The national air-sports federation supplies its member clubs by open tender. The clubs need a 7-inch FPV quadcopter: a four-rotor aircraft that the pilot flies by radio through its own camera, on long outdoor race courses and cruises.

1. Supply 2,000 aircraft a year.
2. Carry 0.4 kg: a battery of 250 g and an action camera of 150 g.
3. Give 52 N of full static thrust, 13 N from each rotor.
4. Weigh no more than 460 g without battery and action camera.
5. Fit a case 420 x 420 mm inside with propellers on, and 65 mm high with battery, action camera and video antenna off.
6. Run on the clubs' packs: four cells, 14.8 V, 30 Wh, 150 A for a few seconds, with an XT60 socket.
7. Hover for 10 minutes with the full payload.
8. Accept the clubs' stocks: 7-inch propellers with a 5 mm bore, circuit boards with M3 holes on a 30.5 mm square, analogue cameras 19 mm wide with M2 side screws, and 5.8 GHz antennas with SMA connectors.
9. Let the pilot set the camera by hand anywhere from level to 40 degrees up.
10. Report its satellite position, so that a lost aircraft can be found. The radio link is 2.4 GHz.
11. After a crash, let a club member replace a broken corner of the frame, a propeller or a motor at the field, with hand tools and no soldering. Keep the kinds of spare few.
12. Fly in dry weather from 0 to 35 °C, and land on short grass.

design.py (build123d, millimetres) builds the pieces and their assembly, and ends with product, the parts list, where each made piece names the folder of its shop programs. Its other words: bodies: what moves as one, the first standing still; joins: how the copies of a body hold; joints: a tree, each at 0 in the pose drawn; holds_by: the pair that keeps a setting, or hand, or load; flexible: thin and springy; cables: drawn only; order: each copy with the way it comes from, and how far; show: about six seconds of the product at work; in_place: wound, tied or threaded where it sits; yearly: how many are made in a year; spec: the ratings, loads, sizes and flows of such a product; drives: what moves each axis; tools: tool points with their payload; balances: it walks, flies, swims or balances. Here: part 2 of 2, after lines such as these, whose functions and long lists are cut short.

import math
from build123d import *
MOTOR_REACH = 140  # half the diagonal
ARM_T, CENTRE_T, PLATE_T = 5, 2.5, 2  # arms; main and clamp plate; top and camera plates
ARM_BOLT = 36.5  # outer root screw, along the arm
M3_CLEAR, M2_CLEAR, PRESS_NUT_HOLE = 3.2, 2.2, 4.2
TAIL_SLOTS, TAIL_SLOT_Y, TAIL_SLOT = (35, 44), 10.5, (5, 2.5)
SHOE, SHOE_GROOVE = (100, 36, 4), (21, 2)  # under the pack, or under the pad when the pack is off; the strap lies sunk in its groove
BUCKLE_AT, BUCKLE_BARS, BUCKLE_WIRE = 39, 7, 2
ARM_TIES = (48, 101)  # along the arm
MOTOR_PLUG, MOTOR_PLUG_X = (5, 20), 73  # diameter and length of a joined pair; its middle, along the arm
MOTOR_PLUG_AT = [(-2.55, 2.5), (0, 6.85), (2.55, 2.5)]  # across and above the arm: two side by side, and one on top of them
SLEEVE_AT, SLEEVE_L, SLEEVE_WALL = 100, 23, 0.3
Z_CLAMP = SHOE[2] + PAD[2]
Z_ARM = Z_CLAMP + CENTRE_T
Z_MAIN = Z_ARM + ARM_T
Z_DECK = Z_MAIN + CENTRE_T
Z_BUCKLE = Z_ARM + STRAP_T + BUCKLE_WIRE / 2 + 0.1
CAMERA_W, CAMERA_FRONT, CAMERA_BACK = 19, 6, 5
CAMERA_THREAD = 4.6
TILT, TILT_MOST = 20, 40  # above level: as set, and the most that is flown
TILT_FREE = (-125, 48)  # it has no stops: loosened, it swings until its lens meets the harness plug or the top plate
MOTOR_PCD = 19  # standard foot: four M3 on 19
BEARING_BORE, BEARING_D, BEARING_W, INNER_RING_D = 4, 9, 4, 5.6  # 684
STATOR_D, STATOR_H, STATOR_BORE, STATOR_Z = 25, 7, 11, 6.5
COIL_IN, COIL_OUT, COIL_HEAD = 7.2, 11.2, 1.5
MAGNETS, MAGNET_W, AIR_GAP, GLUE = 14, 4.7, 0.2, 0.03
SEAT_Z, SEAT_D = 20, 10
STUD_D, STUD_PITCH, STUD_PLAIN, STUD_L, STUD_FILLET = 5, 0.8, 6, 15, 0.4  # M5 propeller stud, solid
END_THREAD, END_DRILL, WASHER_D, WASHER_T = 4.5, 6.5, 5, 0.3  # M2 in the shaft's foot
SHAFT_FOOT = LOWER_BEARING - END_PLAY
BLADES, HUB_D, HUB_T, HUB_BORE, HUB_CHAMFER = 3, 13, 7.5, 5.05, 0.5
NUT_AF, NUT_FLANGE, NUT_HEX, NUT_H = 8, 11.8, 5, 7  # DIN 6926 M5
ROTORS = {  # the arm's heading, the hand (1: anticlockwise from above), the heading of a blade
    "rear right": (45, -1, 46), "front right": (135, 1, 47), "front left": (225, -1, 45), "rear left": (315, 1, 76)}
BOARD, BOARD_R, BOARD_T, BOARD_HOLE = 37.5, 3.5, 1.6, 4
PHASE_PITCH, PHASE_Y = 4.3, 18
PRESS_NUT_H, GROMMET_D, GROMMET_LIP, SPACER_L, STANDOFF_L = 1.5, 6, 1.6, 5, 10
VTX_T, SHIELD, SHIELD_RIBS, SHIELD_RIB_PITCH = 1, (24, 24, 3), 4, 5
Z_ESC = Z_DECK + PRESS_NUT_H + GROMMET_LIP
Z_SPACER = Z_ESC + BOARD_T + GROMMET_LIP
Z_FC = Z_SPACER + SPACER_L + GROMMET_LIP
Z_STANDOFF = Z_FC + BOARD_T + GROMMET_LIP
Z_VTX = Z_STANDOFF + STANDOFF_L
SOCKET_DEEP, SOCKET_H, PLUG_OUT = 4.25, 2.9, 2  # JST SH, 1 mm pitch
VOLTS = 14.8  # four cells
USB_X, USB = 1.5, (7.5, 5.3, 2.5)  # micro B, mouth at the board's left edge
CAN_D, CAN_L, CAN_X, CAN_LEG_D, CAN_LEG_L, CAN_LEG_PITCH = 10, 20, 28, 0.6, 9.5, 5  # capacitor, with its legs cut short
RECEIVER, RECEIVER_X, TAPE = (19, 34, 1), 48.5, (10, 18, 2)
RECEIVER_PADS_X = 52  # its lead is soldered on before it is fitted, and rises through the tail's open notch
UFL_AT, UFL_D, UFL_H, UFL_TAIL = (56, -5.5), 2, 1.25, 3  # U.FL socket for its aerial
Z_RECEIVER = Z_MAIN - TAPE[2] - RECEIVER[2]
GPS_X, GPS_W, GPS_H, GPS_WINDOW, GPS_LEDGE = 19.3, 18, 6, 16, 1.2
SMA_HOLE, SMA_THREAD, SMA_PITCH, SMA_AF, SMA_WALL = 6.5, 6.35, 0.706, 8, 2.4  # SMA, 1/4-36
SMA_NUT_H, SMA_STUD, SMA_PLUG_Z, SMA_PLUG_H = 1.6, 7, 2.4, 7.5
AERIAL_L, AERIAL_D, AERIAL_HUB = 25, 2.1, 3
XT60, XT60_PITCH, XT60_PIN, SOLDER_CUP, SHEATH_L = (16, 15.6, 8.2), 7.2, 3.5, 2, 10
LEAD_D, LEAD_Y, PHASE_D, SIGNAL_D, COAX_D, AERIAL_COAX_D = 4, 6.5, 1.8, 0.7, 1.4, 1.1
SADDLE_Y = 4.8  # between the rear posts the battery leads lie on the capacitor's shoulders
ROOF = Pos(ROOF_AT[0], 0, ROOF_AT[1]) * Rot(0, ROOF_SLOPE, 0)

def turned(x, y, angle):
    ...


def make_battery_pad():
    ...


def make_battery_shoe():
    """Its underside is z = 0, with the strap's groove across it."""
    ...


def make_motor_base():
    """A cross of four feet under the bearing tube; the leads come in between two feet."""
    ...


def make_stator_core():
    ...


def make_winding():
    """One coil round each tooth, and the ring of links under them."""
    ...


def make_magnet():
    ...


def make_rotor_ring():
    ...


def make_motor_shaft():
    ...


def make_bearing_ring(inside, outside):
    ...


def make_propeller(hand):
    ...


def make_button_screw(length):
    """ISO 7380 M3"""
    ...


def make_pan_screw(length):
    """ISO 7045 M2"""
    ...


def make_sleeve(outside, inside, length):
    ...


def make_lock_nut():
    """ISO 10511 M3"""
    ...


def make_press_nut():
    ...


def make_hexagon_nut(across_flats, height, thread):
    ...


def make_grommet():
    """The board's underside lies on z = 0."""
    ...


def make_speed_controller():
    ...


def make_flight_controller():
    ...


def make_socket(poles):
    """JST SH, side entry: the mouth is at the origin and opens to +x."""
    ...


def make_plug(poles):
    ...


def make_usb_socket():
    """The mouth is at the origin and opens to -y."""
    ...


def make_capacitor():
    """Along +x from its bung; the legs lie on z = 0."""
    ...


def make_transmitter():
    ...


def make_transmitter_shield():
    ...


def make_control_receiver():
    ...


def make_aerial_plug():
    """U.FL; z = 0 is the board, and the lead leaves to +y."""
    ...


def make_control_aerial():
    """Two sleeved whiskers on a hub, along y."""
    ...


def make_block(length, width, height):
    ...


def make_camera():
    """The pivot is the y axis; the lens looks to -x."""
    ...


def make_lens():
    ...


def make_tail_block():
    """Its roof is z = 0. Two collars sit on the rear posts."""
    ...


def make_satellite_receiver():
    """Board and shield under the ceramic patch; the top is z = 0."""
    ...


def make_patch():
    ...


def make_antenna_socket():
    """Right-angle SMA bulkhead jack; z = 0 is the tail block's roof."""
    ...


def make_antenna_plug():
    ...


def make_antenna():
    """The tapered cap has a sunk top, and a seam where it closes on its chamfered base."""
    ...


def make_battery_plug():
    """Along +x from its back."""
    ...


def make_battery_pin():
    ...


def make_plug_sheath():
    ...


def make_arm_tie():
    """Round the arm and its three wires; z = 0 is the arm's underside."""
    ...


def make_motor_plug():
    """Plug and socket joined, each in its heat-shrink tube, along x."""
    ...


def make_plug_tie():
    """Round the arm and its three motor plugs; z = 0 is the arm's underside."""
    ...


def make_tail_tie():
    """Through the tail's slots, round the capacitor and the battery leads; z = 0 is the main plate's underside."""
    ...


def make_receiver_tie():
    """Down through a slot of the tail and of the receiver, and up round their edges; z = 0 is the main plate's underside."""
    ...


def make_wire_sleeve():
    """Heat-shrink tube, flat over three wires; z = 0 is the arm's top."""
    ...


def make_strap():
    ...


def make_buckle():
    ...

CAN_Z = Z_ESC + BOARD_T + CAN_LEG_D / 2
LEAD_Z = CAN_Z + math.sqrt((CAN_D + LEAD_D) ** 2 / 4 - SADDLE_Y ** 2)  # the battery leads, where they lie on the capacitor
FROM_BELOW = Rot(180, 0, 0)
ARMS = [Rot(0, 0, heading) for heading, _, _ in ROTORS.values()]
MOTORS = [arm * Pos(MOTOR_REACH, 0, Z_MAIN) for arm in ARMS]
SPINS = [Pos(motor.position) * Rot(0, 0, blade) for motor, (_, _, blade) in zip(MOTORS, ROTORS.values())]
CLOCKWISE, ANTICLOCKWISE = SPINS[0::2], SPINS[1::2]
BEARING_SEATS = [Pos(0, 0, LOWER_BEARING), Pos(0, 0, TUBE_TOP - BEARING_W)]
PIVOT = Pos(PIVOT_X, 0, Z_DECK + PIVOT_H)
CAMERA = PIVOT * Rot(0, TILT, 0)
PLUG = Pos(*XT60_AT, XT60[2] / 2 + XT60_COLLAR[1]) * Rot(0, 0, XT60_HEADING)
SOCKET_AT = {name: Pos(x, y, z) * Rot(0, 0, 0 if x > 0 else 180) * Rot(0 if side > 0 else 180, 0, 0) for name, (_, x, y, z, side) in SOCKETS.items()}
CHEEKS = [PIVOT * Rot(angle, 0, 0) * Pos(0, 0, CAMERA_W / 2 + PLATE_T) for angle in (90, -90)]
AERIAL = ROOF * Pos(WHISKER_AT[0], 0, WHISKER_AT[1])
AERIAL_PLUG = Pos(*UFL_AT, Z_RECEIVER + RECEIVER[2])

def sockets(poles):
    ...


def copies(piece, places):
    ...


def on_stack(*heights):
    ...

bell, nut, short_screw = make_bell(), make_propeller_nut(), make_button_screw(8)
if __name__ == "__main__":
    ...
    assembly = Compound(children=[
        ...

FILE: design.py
        *copies(make_press_nut(), on_stack(Z_DECK)),  # Press nut
        *copies(make_button_screw(30), [place * FROM_BELOW for place in on_stack(Z_CLAMP)]),  # Stack screw
        *copies(make_button_screw(16), [arm * Pos(ARM_BOLT, 0, Z_CLAMP) * FROM_BELOW for arm in ARMS]),  # Arm screw
        *copies(make_lock_nut(), [arm * Pos(ARM_BOLT, 0, Z_DECK) for arm in ARMS]),  # Lock nut
        Pos(0, 0, SHOE[2]) * make_battery_pad(),  # Battery pad-1
        make_battery_shoe(),  # Battery shoe-1
        make_strap(),  # Battery strap-1
        Pos(0, BUCKLE_AT, Z_BUCKLE) * make_buckle(),  # Strap buckle-1
        *copies(make_motor_base(), MOTORS),  # Motor base
        *copies(short_screw, [motor * Pos(*turned(MOTOR_PCD / 2, 0, 45 + 90 * k), -ARM_T) * FROM_BELOW for motor in MOTORS for k in range(4)]),  # Motor screw
        *copies(make_stator_core(), MOTORS),  # Stator core
        *copies(make_winding(), MOTORS),  # Stator winding
        *copies(make_bearing_ring(INNER_RING_D + 0.2, BEARING_D), [motor * seat for motor in MOTORS for seat in BEARING_SEATS]),  # Bearing outer ring
        *copies(make_bearing_ring(BEARING_BORE, INNER_RING_D), [motor * seat for motor in MOTORS for seat in BEARING_SEATS]),  # Bearing inner ring
        *copies(make_motor_shaft(), SPINS),  # Motor shaft
        *copies(make_sleeve(WASHER_D, M2_CLEAR, WASHER_T), [spin * Pos(0, 0, SHAFT_FOOT - WASHER_T) for spin in SPINS]),  # Shaft washer
        *copies(make_pan_screw(4), [spin * Pos(0, 0, SHAFT_FOOT - WASHER_T) * FROM_BELOW for spin in SPINS]),  # Shaft screw
        *copies(bell, CLOCKWISE),  # Bell CW
        *copies(bell, ANTICLOCKWISE),  # Bell CCW
        *copies(make_rotor_ring(), SPINS),  # Rotor ring
        *copies(make_magnet(), [spin * Rot(0, 0, 360 * k / MAGNETS) for spin in SPINS for k in range(MAGNETS)]),  # Magnet
        *copies(make_propeller(-1), [spin * Pos(0, 0, SEAT_Z) for spin in CLOCKWISE]),  # Propeller CW
        *copies(make_propeller(1), [spin * Pos(0, 0, SEAT_Z) for spin in ANTICLOCKWISE]),  # Propeller CCW
        *copies(nut, [spin * Pos(0, 0, SEAT_Z + HUB_T) for spin in CLOCKWISE]),  # Propeller nut CW
        *copies(nut, [spin * Pos(0, 0, SEAT_Z + HUB_T) for spin in ANTICLOCKWISE]),  # Propeller nut CCW
        *copies(make_wire_sleeve(), [arm * Pos(SLEEVE_AT + SLEEVE_L / 2, 0, Z_MAIN) for arm in ARMS]),  # Wire sleeve
        *copies(make_arm_tie(), [arm * Pos(at, 0, Z_ARM) for at in ARM_TIES for arm in ARMS]),  # Arm tie
        *copies(make_motor_plug(), [arm * Pos(MOTOR_PLUG_X, across, Z_MAIN + up) for arm in ARMS for across, up in MOTOR_PLUG_AT]),  # Motor plug
        *copies(make_plug_tie(), [arm * Pos(MOTOR_PLUG_X, 0, Z_ARM) for arm in ARMS]),  # Plug tie
        Pos(0, 0, Z_ESC) * make_speed_controller(),  # Speed controller-1
        Pos(0, 0, Z_FC) * make_flight_controller(),  # Flight controller-1
        *copies(make_grommet(), on_stack(Z_ESC, Z_FC)),  # Grommet
        *copies(make_sleeve(GROMMET_D, M3_CLEAR, SPACER_L), on_stack(Z_SPACER)),  # Stack spacer
        *copies(make_hexagon_nut(5.5, STANDOFF_L, 3), on_stack(Z_STANDOFF)),  # Standoff
        Pos(0, 0, Z_VTX) * make_transmitter(),  # Video transmitter-1
        Pos(0, 0, Z_VTX + VTX_T) * make_transmitter_shield(),  # Transmitter shield-1
        *copies(make_button_screw(5), on_stack(Z_VTX + VTX_T)),  # Transmitter screw
        *copies(make_socket(8), sockets(8)),  # Harness socket
        *copies(make_plug(8), sockets(8)),  # Harness plug
        *copies(make_socket(5), sockets(5)),  # Video socket
        *copies(make_plug(5), sockets(5)),  # Video plug
        *copies(make_socket(4), sockets(4)),  # Signal socket
        *copies(make_plug(4), sockets(4)),  # Signal plug
        *copies(make_socket(3), sockets(3)),  # Camera socket
        *copies(make_plug(3), sockets(3)),  # Camera plug
        Pos(USB_X, -BOARD / 2, Z_FC + BOARD_T) * make_usb_socket(),  # USB socket-1
        Pos(CAN_X, 0, Z_ESC + BOARD_T) * make_capacitor(),  # Capacitor-1
        Pos(TAIL_SLOTS[0], 0, Z_MAIN) * make_tail_tie(),  # Tail tie-1
        Pos(TAIL_SLOTS[1], 0, Z_MAIN - TAPE[2]) * make_block(*TAPE),  # Receiver tape-1
        Pos(RECEIVER_X, 0, Z_RECEIVER) * make_control_receiver(),  # Control receiver-1
        *copies(make_receiver_tie(), [Pos(TAIL_SLOTS[1], 0, Z_MAIN) * Rot(0, 0, heading) for heading in (0, 180)]),  # Receiver tie
        AERIAL_PLUG * make_aerial_plug(),  # Aerial plug-1
        AERIAL * make_control_aerial(),  # Control aerial-1
        CAMERA * make_camera(),  # Camera-1
        CAMERA * make_lens(),  # Camera lens-1
        *copies(make_pan_screw(6), CHEEKS),  # Camera screw
        ROOF * make_tail_block(),  # Tail block-1
        ROOF * Pos(GPS_X, 0, -GPS_LEDGE) * make_satellite_receiver(),  # Satellite receiver-1
        ROOF * Pos(GPS_X, 0, -GPS_LEDGE) * make_patch(),  # Satellite patch-1
        ROOF * make_antenna_socket(),  # Antenna socket-1
        ROOF * make_hexagon_nut(SMA_AF, SMA_NUT_H, SMA_THREAD),  # Antenna socket nut-1
        ROOF * make_antenna_plug(),  # Antenna plug-1
        ROOF * make_antenna(),  # Video antenna-1
        PLUG * make_battery_plug(),  # Battery plug-1
        *copies(make_battery_pin(), [PLUG * Pos(0, side * XT60_PITCH / 2, 0) for side in (-1, 1)]),  # Battery pin
        PLUG * make_plug_sheath(),  # Plug sheath-1
    ])


# Wiring
INSULATION = {"black": "black rubber", "red": "#d8362c plastic", "yellow": "#e6c428 plastic", "white": "white plastic"}


def at(place, x=0, y=0, z=0):
    return (place * Pos(x, y, z)).position


def cable(d, colour, corners, ends_on="frame", widest=12):
    """A cable along straight runs between corners, each bent as widely as its two runs allow, up to so many diameters."""
    corners = [Vector(c) for c in corners]
    ways = [(b - a).normalized() for a, b in zip(corners, corners[1:])]
    runs = [(b - a).length for a, b in zip(corners, corners[1:])]
    bends = [0, *(math.tan(math.radians(a.get_angle(b)) / 2) for a, b in zip(ways, ways[1:])), 0]
    points = [(corners[0], ways[0])]
    for k in range(1, len(ways)):
        radius = min(runs[k - 1] / (bends[k - 1] + bends[k]), runs[k] / (bends[k] + bends[k + 1]), widest * d)
        start, end = corners[k] - ways[k - 1] * radius * bends[k], corners[k] + ways[k] * radius * bends[k]
        points += [(start, ways[k - 1]), (end, ways[k])]
    points.append((corners[-1], ways[-1]))
    points = [p for p, after in zip(points, points[1:]) if (after[0] - p[0]).length > d / 2] + points[-1:]
    points[0] = (corners[0], ways[0])
    through = [["frame", list(point), list(way)] for point, way in points]
    through[-1][0] = ends_on
    return {"d": d, "finish": INSULATION[colour], "through": through}


def ribbon(colours, corners, ends_on="frame", widest=12):
    """Signal wires side by side; each corner is a point and the step from one wire to the next."""
    return [cable(SIGNAL_D, colour, [Vector(point) + Vector(step) * (k - (len(colours) - 1) / 2) for point, step in corners], ends_on, widest)
            for k, colour in enumerate(colours)]


def mouth(name, beyond=0):
    """Where the wires leave a plug."""
    return at(SOCKET_AT[name], PLUG_OUT + beyond, 0, SOCKET_H / 2)


def phase_wire(heading, k):
    """From pad k inward, round the stack's spacer, out between spacer and post, past the lock nut, and along the arm to its plug; then from the plug to the winding."""
    sx, sy = (math.copysign(1, v) for v in turned(1, 0, heading))
    pad_x, z = PHASE_PITCH * (k + 0.5), Z_ESC + BOARD_T + PHASE_D / 2
    lane_y, rise, turn_x, beside_nut, over_arm, before_tie = ((10.9, 5.9, 21.6, -8.6, 8.8, 5), (9, 4.3, 20.4, -5.2, 7.8, 4.5), (10.2, 2.8, 19.3, -3.1, 8.6, 4.6))[k]
    on_arm = lambda along, up, across=(k - 1) * PHASE_D: (*turned(along, across, 45), Z_MAIN + up)
    low = SLEEVE_WALL + PHASE_D / 2
    plug_y, plug_up = MOTOR_PLUG_AT[k]
    start, end = MOTOR_PLUG_X - MOTOR_PLUG[1] / 2, MOTOR_PLUG_X + MOTOR_PLUG[1] / 2
    to_plug = [(pad_x, PHASE_Y + 0.8, z), (pad_x, lane_y, z + rise), (turn_x, lane_y, z + rise), on_arm(ARM_BOLT + 2.8, over_arm, beside_nut),
               on_arm(ARM_TIES[0] - before_tie, low), on_arm(ARM_TIES[0] + 5, low), on_arm(start - 2.5, plug_up, plug_y), on_arm(start, plug_up, plug_y)]
    to_motor = [on_arm(end, plug_up, plug_y), on_arm(end + 2.5, plug_up, plug_y), on_arm(ARM_TIES[1] - 7, low),
                on_arm(MOTOR_REACH - 13, low), on_arm(MOTOR_REACH - 8.7, STATOR_Z - COIL_HEAD - 0.6)]
    return [cable(PHASE_D, "black", [(sx * x, sy * y, z) for x, y, z in corners]) for corners in (to_plug, to_motor)]


def battery_lead(side, colour):
    corners = [(17.5, side * LEAD_Y, Z_ESC + BOARD_T + LEAD_D / 2), (CAN_X - 2, side * SADDLE_Y, LEAD_Z), (CAN_X + CAN_L + 2, side * SADDLE_Y, LEAD_Z),
               (92, side * SADDLE_Y + 1, Z_DECK - 3.5), at(PLUG, -SHEATH_L - 8, side * XT60_PITCH / 2), at(PLUG, -SOLDER_CUP, side * XT60_PITCH / 2)]
    return cable(LEAD_D, colour, corners, widest=4)


ACROSS = (0, 1, 0)
LOOP = 2.6  # how far a harness runs on before it turns
SLACK = 9  # width of the loop in each lead to the tail block, so that the block lifts over the posts with its leads plugged in
camera_back, camera_loop = at(CAMERA, CAMERA_BACK, -1, 6), mouth("camera", LOOP + 0.5)  # slack for the tilt lies behind the right plate
gps_pads, on_can = at(ROOF, GPS_X - 7, 0, -GPS_LEDGE - GPS_H), CAN_Z + CAN_D / 2 + SIGNAL_D
ufl_lead = at(AERIAL_PLUG, 0, UFL_TAIL, UFL_H + AERIAL_COAX_D / 2)
gps_loop, mmcx_lead = mouth("satellite", LOOP + 1), Vector(SHIELD[0] / 2 + 4, 0, Z_VTX + VTX_T + SHIELD[2] / 2)
cables = [
    *[wire for heading, _, _ in ROTORS.values() for k in range(3) for wire in phase_wire(heading, k)],
    battery_lead(-1, "black"), battery_lead(1, "red"),
    *ribbon(["red", "black", *["white"] * 4, "yellow", "black"], [(p, ACROSS) for p in (mouth("esc"), mouth("esc", LOOP), mouth("harness", LOOP), mouth("harness"))]),
    *ribbon(["red", "black", "yellow", "black", "white"], [(p, ACROSS) for p in (mouth("video"), mouth("video", LOOP + 1), mouth("transmitter", LOOP + 1), mouth("transmitter"))]),
    *ribbon(["red", "black", "yellow"], [(mouth("camera"), ACROSS), (camera_loop, (0.8, 1, 0)), *[(camera_loop + step, (0.8, 0, 0)) for step in ((0, 9, 0), (0, 9, 16), (0, -6.5, 16))],
                                         (at(CAMERA, CAMERA_BACK + 5.5, -1, 6), ACROSS), (camera_back, ACROSS)], "camera"),
    *ribbon(["red", "black", "yellow", "white"], [(p, ACROSS) for p in (mouth("satellite"), gps_loop, *[gps_loop + step for step in ((1, 1, SLACK), (SLACK - 1, 1, SLACK), (SLACK, 2, 0))],
                                                                       at(ROOF, GPS_X - 7, 0, -14.5), gps_pads)]),
    *ribbon(["red", "black", "yellow", "white"], [(p, ACROSS) for p in (mouth("control"), mouth("control", 3), (CAN_X + 3.5, 0, on_can), (RECEIVER_PADS_X, 0, on_can),
                                                                       (RECEIVER_PADS_X, 0, Z_RECEIVER + RECEIVER[2]))], widest=4),
    cable(AERIAL_COAX_D, "black", [ufl_lead, *[Vector(ufl_lead.X + x, y, ufl_lead.Z) for x, y in ((0, SLACK), (SLACK, SLACK), (SLACK, 0))], AERIAL.position - (0, 0, AERIAL_HUB / 2)]),
    cable(COAX_D, "black", [mmcx_lead, *[mmcx_lead + step for step in ((SLACK - 1, 0, 0), (SLACK - 1, SLACK, 1), (-1, SLACK, 3), (-1, 0, 4))],
                            at(ROOF, -14, 0, -7.5), at(ROOF, -6.5, 0, -7.5)]),
]


def names(piece, first, last):
    return [f"{piece}-{k}" for k in range(first, last + 1)]


def rotor_names(n):
    """The bell, propeller, nut and magnets of motor n."""
    hand, k = ("CCW", "CW")[n % 2], (n + 1) // 2
    return f"Bell {hand}-{k}", f"Propeller {hand}-{k}", f"Propeller nut {hand}-{k}", names("Magnet", MAGNETS * (n - 1) + 1, MAGNETS * n)


def put(what, way, travel=40):
    return {"put": [what] if isinstance(what, str) else what, "from": list(way), "travel": travel}


def female(d, pitch, start, end):
    return {"male": False, "d": d, "pitch": pitch, "from": list(start), "to": list(end)}


ABOVE, BELOW, NOSE, TAIL = (0, 0, 1), (0, 0, -1), (-1, 0, 0), (1, 0, 0)
ROOF_UP = Plane(ROOF).z_dir
bodies, joints, drives, joins, motor_groups = {"frame": ["Main plate-1"], "camera": ["Camera-1", "Camera lens-1", *names("Camera screw", 1, 2)]}, [], [], [], []
for n, (name, motor) in enumerate(zip(ROTORS, MOTORS), 1):
    bell_name, propeller_name, nut_name, magnets = rotor_names(n)
    inner, outer = names("Bearing inner ring", 2 * n - 1, 2 * n), names("Bearing outer ring", 2 * n - 1, 2 * n)
    base, core, winding, shaft, ring = (f"{piece}-{n}" for piece in ("Motor base", "Stator core", "Stator winding", "Motor shaft", "Rotor ring"))
    bodies[f"{name} rotor"] = [bell_name, shaft, ring, *magnets, *inner, f"Shaft washer-{n}", f"Shaft screw-{n}", propeller_name, nut_name]
    joints.append({"name": name, "type": "hinge", "on": "frame", "moves": f"{name} rotor", "at": list(at(motor, z=STATOR_Z)), "axis": [0, 0, 1]})
    # 5.3 mN m an ampere: 21 A steadily, 36 A in a burst; 18,000 rpm with its propeller
    drives.append({"joint": name, "by": [core, ring], "rated": 0.11, "peak": 0.19, "speed": 108000})
    joins += [[shaft, bell_name, "press"], [ring, bell_name, "press"], [ring, bell_name, "glue"], [core, base, "glue"], *[[magnet, ring, "glue"] for magnet in magnets],
              *[[race, base, "press"] for race in outer],
              *[[race, shaft, "press"] for race in inner]]  # a push fit: the balls hold the inner rings
    motor_groups += [
        # The rotor is then balanced to G6.3, with dabs of putty under its rim
        {"group": f"rotor {n}", "steps": [{"put": [bell_name]}, put(shaft, BELOW), put(ring, BELOW), put(magnets, BELOW)]},
        # No force goes through the balls: as the rotor goes in, a tube of 5.6 through the empty lower seat backs the upper inner ring;
        # a flat punch then drives both rings of the lower bearing, with the base screwed to the fixture by its feet and the bell backed at its seat
        {"group": f"motor {n}", "steps": [{"put": [base]}, put([inner[1], outer[1]], ABOVE), put([core, winding], ABOVE), put(f"@rotor {n}", ABOVE),
                                          put([inner[0], outer[0]], BELOW), put(f"Shaft washer-{n}", BELOW), put(f"Shaft screw-{n}", BELOW)]}]

CARBON = {"material": "phenolic laminate", "finish": "#2e3033 plastic"}
NYLON_BLADES = {"material": "PA6-GF30", "finish": "#222428 plastic"}  # it fills the thin edges, which polycarbonate doesn't
STATOR = "wound stator 2507, 12 slots, 1800 KV, 16.8 V 36 A"
TRANSMITTER = "video transmitter 5.8 GHz 800 mW, 9 V 4 W, 30.5 mm holes"
FPV_CAMERA = "analogue FPV camera 19 mm, 5 V 0.6 W"
SATELLITE = "satellite receiver 18 x 18 x 6, 5 V 0.25 W"
ANTENNA = "video antenna 5.8 GHz, SMA, 145 mm"
BATTERY_PLUG = "battery plug XT60H male, 60 A, 180 A in bursts"
STRAP = "hook-and-loop battery strap 20 x 250 with steel buckle"
PROPELLER_NUT = {"material": "steel", "grams": 2.3, "threads": [female(STUD_D, STUD_PITCH, (0, 0, 0), (0, 0, NUT_H))]}  # left-handed on the clockwise rotors
NYLON_TIE = {"bought": "cable tie 2.5 x 100, nylon, 80 N", "material": "pa66", "finish": "black plastic", "grams": 0.15, "flexible": True}


def connector(kind, poles, grams):
    return {"bought": f"JST SH {kind}, {poles} poles, 1 A", "material": "pa66", "finish": "#ece6d4 plastic", "grams": grams}


product = {
    "name": "7-inch FPV quadcopter",
    "yearly": 2000,
    "pieces": {
        "Main plate": {"folder": "main_plate", **CARBON},
        "Clamp plate": {"folder": "clamp_plate", **CARBON},
        "Top plate": {"folder": "top_plate", **CARBON},
        "Arm": {"folder": "arm", **CARBON},
        "Camera plate": {"folder": "camera_plate", **CARBON},
        "Post": {"folder": "post", "material": "aluminium 6061-T6", "finish": "#6b1422 anodised"},
        "Battery pad": {"folder": "battery_pad", "material": "rubber", "finish": "black rubber"},
        "Battery shoe": {"folder": "battery_shoe", "material": "TPU", "finish": "black plastic"},
        "Motor base": {"folder": "motor_base", "material": "aluminium 6061-T6", "finish": "black anodised"},
        "Motor shaft": {"folder": "motor_shaft", "material": "stainless steel 420", "finish": "stainless steel"},
        "Bell CW": {"folder": "bell_cw", "material": "aluminium 7075-T6", "finish": "#d9731e anodised"},
        "Bell CCW": {"folder": "bell_ccw", "material": "aluminium 7075-T6", "finish": "#d9731e anodised"},
        "Rotor ring": {"folder": "rotor_ring", "material": "mild steel S235", "finish": "black paint"},
        "Propeller CW": {"folder": "propeller_cw", **NYLON_BLADES},
        "Propeller CCW": {"folder": "propeller_ccw", **NYLON_BLADES},
        "Tail block": {"folder": "tail_block", "material": "TPU", "finish": "#f29414 plastic"},  # 95 Shore A
        "Speed controller": {"folder": "speed_controller", "material": "FR4", "finish": "black plastic"},
        "Flight controller": {"folder": "flight_controller", "material": "FR4", "finish": "black plastic"},
        "Post screw": {"bought": "ISO7380 M3x8", "finish": "blackened steel"},
        "Motor screw": {"bought": "ISO7380 M3x8", "finish": "blackened steel"},
        "Stack screw": {"bought": "ISO7380 M3x30", "finish": "blackened steel"},
        "Arm screw": {"bought": "ISO7380 M3x16", "finish": "zinc steel"},
        "Transmitter screw": {"bought": "ISO7380 M3x5", "finish": "zinc steel"},
        "Camera screw": {"bought": "ISO7045 M2x6", "finish": "blackened steel"},  # with a nylon locking patch; loosened to set the tilt
        "Shaft screw": {"bought": "ISO7045 M2x4"},
        "Shaft washer": {"bought": "ISO7089 M2"},
        "Lock nut": {"bought": "ISO10511 M3"},
        "Press nut": {"bought": "CLINCH M3"},
        "Bearing outer ring": {"bought": "BEARING 684"},
        "Bearing inner ring": {"bought": "BEARING 684"},
        "Propeller nut CW": {"bought": "flange lock nut M5, left-hand, DIN 6926", "finish": "blackened steel", **PROPELLER_NUT},
        "Propeller nut CCW": {"bought": "flange lock nut M5, DIN 6926", "finish": "zinc steel", **PROPELLER_NUT},
        "Stator core": {"bought": STATOR, "material": "electrical steel", "finish": "#4d5a52 paint", "grams": 11.5},
        "Stator winding": {"bought": STATOR, "material": "copper", "finish": "copper", "grams": 6.5},
        "Magnet": {"bought": "arc magnet N48H, 7 x 4.7 x 1.6", "material": "neodymium", "finish": "nickel", "grams": 0.4},
        "Grommet": {"bought": "silicone damping grommet M3, for a 4 mm hole", "material": "silicone", "finish": "#d8cf3c plastic", "grams": 0.08},
        "Stack spacer": {"bought": "round spacer M3 x 5, bore 3.2, outside 6, nylon", "material": "pa6", "finish": "#d8cf3c plastic", "grams": 0.115},
        "Standoff": {"bought": "hexagon standoff M3 x 10, female-female, aluminium", "material": "aluminium", "finish": "black anodised", "grams": 0.55,
                     "threads": [female(3, 0.5, (0, 0, 0), (0, 0, STANDOFF_L))]},
        "Video transmitter": {"bought": TRANSMITTER, "material": "FR4", "finish": "black plastic", "grams": 4},
        "Transmitter shield": {"bought": TRANSMITTER, "material": "nickel silver", "finish": "nickel", "grams": 3.5},
        "Harness socket": connector("socket", 8, 0.2), "Harness plug": connector("plug", 8, 0.1),
        "Video socket": connector("socket", 5, 0.14), "Video plug": connector("plug", 5, 0.07),
        "Signal socket": connector("socket", 4, 0.12), "Signal plug": connector("plug", 4, 0.06),
        "Camera socket": connector("socket", 3, 0.1), "Camera plug": connector("plug", 3, 0.05),
        "USB socket": {"bought": "micro USB B socket, surface mount", "material": "steel", "finish": "nickel", "grams": 0.25},
        "Capacitor": {"bought": "electrolytic capacitor 470 uF 35 V, low ESR, 10 x 20", "material": "aluminium", "finish": "black plastic", "grams": 2.4},
        "Control receiver": {"bought": "control receiver board 2.4 GHz with U.FL socket, 5 V 0.3 W", "material": "FR4", "finish": "#25282a plastic", "grams": 2.3},
        "Control aerial": {"bought": "miniature loaded T aerial 2.4 GHz, on a 1.1 mm coaxial lead", "material": "polyolefin", "finish": "black rubber", "grams": 0.3, "flexible": True},
        "Aerial plug": {"bought": "U.FL plug", "material": "phosphor bronze", "finish": "gold", "grams": 0.05},
        "Receiver tape": {"bought": "double-sided foam tape 10 x 18 x 2", "material": "foam", "finish": "black rubber", "grams": 0.1},
        "Camera": {"bought": FPV_CAMERA, "material": "ABS", "finish": "black plastic", "grams": 5.5,
                   "threads": [female(2, 0.4, (0, side * CAMERA_W / 2, 0), (0, side * (CAMERA_W / 2 - CAMERA_THREAD), 0)) for side in (-1, 1)]},
        "Camera lens": {"bought": FPV_CAMERA, "material": "glass", "finish": "clear", "grams": 0.2},
        "Satellite receiver": {"bought": SATELLITE, "material": "ceramic", "finish": "#c4a596 plastic", "grams": 4.8},
        "Satellite patch": {"bought": SATELLITE, "material": "silver", "finish": "#eceff1 paint", "grams": 0.1},
        "Antenna socket": {"bought": "SMA bulkhead jack, right angle, on an MMCX pigtail", "material": "brass", "finish": "gold", "grams": 3.5,
                           "threads": [{"male": True, "d": SMA_THREAD, "pitch": SMA_PITCH, "from": [0, 0, SMA_STUD], "to": [0, 0, -1]}]},
        "Antenna socket nut": {"bought": "SMA panel nut 1/4-36", "material": "brass", "finish": "gold", "grams": 0.3,
                               "threads": [female(SMA_THREAD, SMA_PITCH, (0, 0, 0), (0, 0, SMA_NUT_H))]},
        "Antenna plug": {"bought": ANTENNA, "material": "brass", "finish": "gold", "grams": 2.5,
                         "threads": [female(SMA_THREAD, SMA_PITCH, (0, 0, SMA_PLUG_Z), (0, 0, SMA_STUD))]},
        "Video antenna": {"bought": ANTENNA, "material": "ABS", "finish": "black plastic", "grams": 9},
        "Battery plug": {"bought": BATTERY_PLUG, "material": "pa66", "finish": "#f2c826 plastic", "grams": 1.3},
        "Battery pin": {"bought": BATTERY_PLUG, "material": "brass", "finish": "gold", "grams": 1.3},
        "Plug sheath": {"bought": BATTERY_PLUG, "material": "pa66", "finish": "#74787d plastic", "grams": 0.6},
        "Battery strap": {"bought": STRAP, "material": "fabric", "finish": "black fabric", "grams": 3.5},
        "Strap buckle": {"bought": STRAP, "material": "steel", "finish": "nickel", "grams": 1.4},
        "Wire sleeve": {"bought": "heat-shrink tube 6 x 23", "material": "polyolefin", "finish": "black rubber", "grams": 0.1, "flexible": True},
        "Motor plug": {"bought": "bullet plug and socket 3.5 mm, 40 A, with heat-shrink tubes", "material": "brass", "finish": "black rubber", "grams": 2},
        "Arm tie": NYLON_TIE, "Plug tie": NYLON_TIE, "Tail tie": NYLON_TIE, "Receiver tie": NYLON_TIE,
    },
    "bodies": bodies,
    "joins": [  # stack, post, motor, shaft and standoff threads also get thread-locker, which is not listed
        *joins,
        *[[nut_name, "Main plate-1", "press"] for nut_name in names("Press nut", 1, 4)],
        *[["Tail block-1", post, "press"] for post in names("Post", 3, 4)],
        ["Satellite receiver-1", "Tail block-1", "snap"], ["Control aerial-1", "Tail block-1", "press"], ["Aerial plug-1", "Control receiver-1", "press"],
        *[[f"Grommet-{k}", "Speed controller-1" if k <= 4 else "Flight controller-1", "snap"] for k in range(1, 9)],
        *[[part, "Speed controller-1", "solder"] for part in ("Harness socket-1", "Capacitor-1")],
        *[[part, "Flight controller-1", "solder"] for part in ("Harness socket-2", "Camera socket-1", "Video socket-1", "USB socket-1", *names("Signal socket", 1, 2))],
        ["Video socket-2", "Video transmitter-1", "solder"],
        *[[f"{lead} plug-{k}", f"{lead} socket-{k}", "press"]  # the contacts' friction holds each plug
          for lead, count in (("Harness", 2), ("Video", 2), ("Signal", 2), ("Camera", 1)) for k in range(1, count + 1)],
        ["Battery strap-1", "Clamp plate-1", "tie"], ["Battery strap-1", "Battery shoe-1", "tie"],
        ["Battery pad-1", "Clamp plate-1", "glue"], ["Receiver tape-1", "Main plate-1", "glue"], ["Control receiver-1", "Receiver tape-1", "glue"],
        ["Tail tie-1", "Main plate-1", "tie"], *[[tie, "Control receiver-1", "tie"] for tie in names("Receiver tie", 1, 2)],
        *[[f"Arm tie-{k + 1}", f"Arm-{k % 4 + 1}", "tie"] for k in range(8)],
        *[[f"Plug tie-{k}", held, "tie"] for k in range(1, 5) for held in (f"Arm-{k}", *names("Motor plug", 3 * k - 2, 3 * k))],
    ],
    "joints": [*joints, {"name": "camera tilt", "type": "hinge", "on": "frame", "moves": "camera", "at": list(PIVOT.position), "axis": [0, 1, 0],
                         "range": [end - TILT for end in TILT_FREE], "holds_by": ["Camera plate-1", "Camera screw-1"]}],
    "drives": drives,
    "tools": [{"on": "Clamp plate-1", "at": [0, 0, 0], "payload_kg": 0.4}],  # the battery below and an action camera above, taken as one load
    "balances": True,
    # Battery rail: XT60, four cells, 14.8 V, 60 A steadily and 150 A for seconds, by two 12 AWG leads to the speed controller's tab, capacitor and surge clamp.
    #   Rated torque turns a propeller at 14,000 rpm, on 70% of the pack's volts: 21 A in the motor is 15 A from the pack, 60 A for four. Full throttle is 4 x 36 = 144 A.
    #   Each motor: a six-transistor bridge on the speed controller, 21 A steadily and 50 A in bursts, by three 20 AWG silicone wires along its arm, each with a 3.5 mm plug.
    #   Harness, eight wires: battery rail (1 A), ground, four motor signals, current signal, second ground, to the flight controller.
    # 10 V, converter on the speed controller: the four gate drivers.
    # 9 V, 1 A, converter on the flight controller: video transmitter (five poles: 9 V, ground, video, its ground, control), and from it the coaxial lead to the antenna.
    # 5 V, 1 A, converter on the flight controller: camera (5 V, ground, video); satellite and control receivers (5 V, ground, two serial lines each),
    #   and from the control receiver a coaxial lead to its aerial.
    # 3.3 V, a regulator on each board: processors, gyroscope, text overlay, current amplifier.
    # It has no brakes, encoders or stop button: the radio's arming switch stops the motors, and pulling the plug isolates them.
    # It has no fuse, which would drop it from the air: the converters limit their own current, and the flight controller watches the pack's volts and amperes.
    "cables": cables,
    "order": [
        *motor_groups,
        {"group": "speed controller", "steps": [{"put": ["Speed controller-1"]}, put("Harness socket-1", ABOVE), put("Capacitor-1", ABOVE), put(names("Grommet", 1, 4), ABOVE)]},
        {"group": "flight controller", "steps": [
            {"put": ["Flight controller-1"]}, put("Harness socket-2", BELOW), put(["USB socket-1", "Camera socket-1", "Video socket-1", *names("Signal socket", 1, 2)], ABOVE),
            put(names("Grommet", 5, 8), ABOVE)]},
        {"group": "transmitter", "steps": [{"put": ["Video transmitter-1", "Transmitter shield-1"]}, put("Video socket-2", ABOVE)]},
        {"group": "camera", "steps": [{"put": ["Camera-1", "Camera lens-1"]}, *[
            put(f"Camera {piece}-{k}", (0, side, 0)) for k, side in ((1, -1), (2, 1)) for piece in ("plate", "screw")]]},
        {"group": "tail", "steps": [{"put": ["Tail block-1"]}, put(["Satellite receiver-1", "Satellite patch-1"], -ROOF_UP), {"put": ["Control aerial-1"], "in_place": "threaded"},
                                    put("Antenna socket-1", -ROOF_UP), put("Antenna socket nut-1", ROOF_UP)]},
        {"put": ["Main plate-1"]}, put(names("Press nut", 1, 4), ABOVE), put(names("Post", 1, 4), ABOVE), put(names("Post screw", 1, 4), BELOW),
        put(["Arm-1", "Arm-3"], BELOW), put(["Arm-2", "Arm-4"], BELOW),
        put("Clamp plate-1", BELOW), put(names("Stack screw", 1, 4), BELOW), put(names("Arm screw", 1, 4), BELOW), put(names("Lock nut", 1, 4), ABOVE),
        *[put(f"@motor {n}", ABOVE) for n in range(1, 5)], put(names("Motor screw", 1, 16), BELOW),
        {"put": names("Wire sleeve", 1, 4), "in_place": "threaded"},
        put("Receiver tape-1", BELOW), put("Control receiver-1", BELOW), {"put": names("Receiver tie", 1, 2), "in_place": "tied"},
        put("@speed controller", ABOVE), {"put": ["Battery plug-1", "Plug sheath-1", *names("Battery pin", 1, 2)], "from": list(TAIL), "travel": 40},
        {"put": ["Tail tie-1"], "in_place": "tied"}, {"put": names("Arm tie", 1, 8), "in_place": "tied"},
        *[put([f"Motor plug-{3 * arm + k}" for arm in range(4)], ABOVE) for k in (1, 3, 2)],  # on each arm the two lower ones, then the one on top
        {"put": names("Plug tie", 1, 4), "in_place": "tied"},
        put(names("Stack spacer", 1, 4), ABOVE), put("@flight controller", ABOVE), put(names("Standoff", 1, 4), ABOVE),
        put("@transmitter", ABOVE), put(names("Transmitter screw", 1, 4), ABOVE),
        put([*names("Harness plug", 1, 2), "Camera plug-1", *names("Video plug", 1, 2)], NOSE), put(names("Signal plug", 1, 2), TAIL),
        put("@camera", ABOVE, 50), put("Aerial plug-1", ABOVE), put("@tail", ABOVE, 50), put("Top plate-1", ABOVE), put(names("Post screw", 5, 8), ABOVE),
        put(["Antenna plug-1", "Video antenna-1"], ROOF_UP),
        put("Battery pad-1", BELOW), put("Battery shoe-1", BELOW),
        put("Strap buckle-1", ABOVE), {"put": ["Battery strap-1"], "in_place": "threaded"},  # the buckle comes sewn on the strap
        put([rotor_names(n)[1] for n in range(1, 5)], ABOVE), put([rotor_names(n)[2] for n in range(1, 5)], ABOVE),
    ],
    "show": [
        {"move": {"camera tilt": -TILT}, "seconds": 0.7},
        {"move": {"camera tilt": TILT_MOST - TILT}, "seconds": 0.8},
        *[{"move": {name: hand * 360 * turns for name, (_, hand, _) in ROTORS.items()}, "seconds": seconds, "steady": True} for turns, seconds in ((1, 1.5), (9, 3))],
    ],
    "spec": {"grams": 450, "volts": VOLTS,  # an estimate, summed from its parts, without battery
             "loads": [{"on": f"Motor base-{n}", "newtons": 13, "way": list(ABOVE), "at": list(motor.position)} for n, motor in enumerate(MOTORS, 1)]},  # full thrust
}
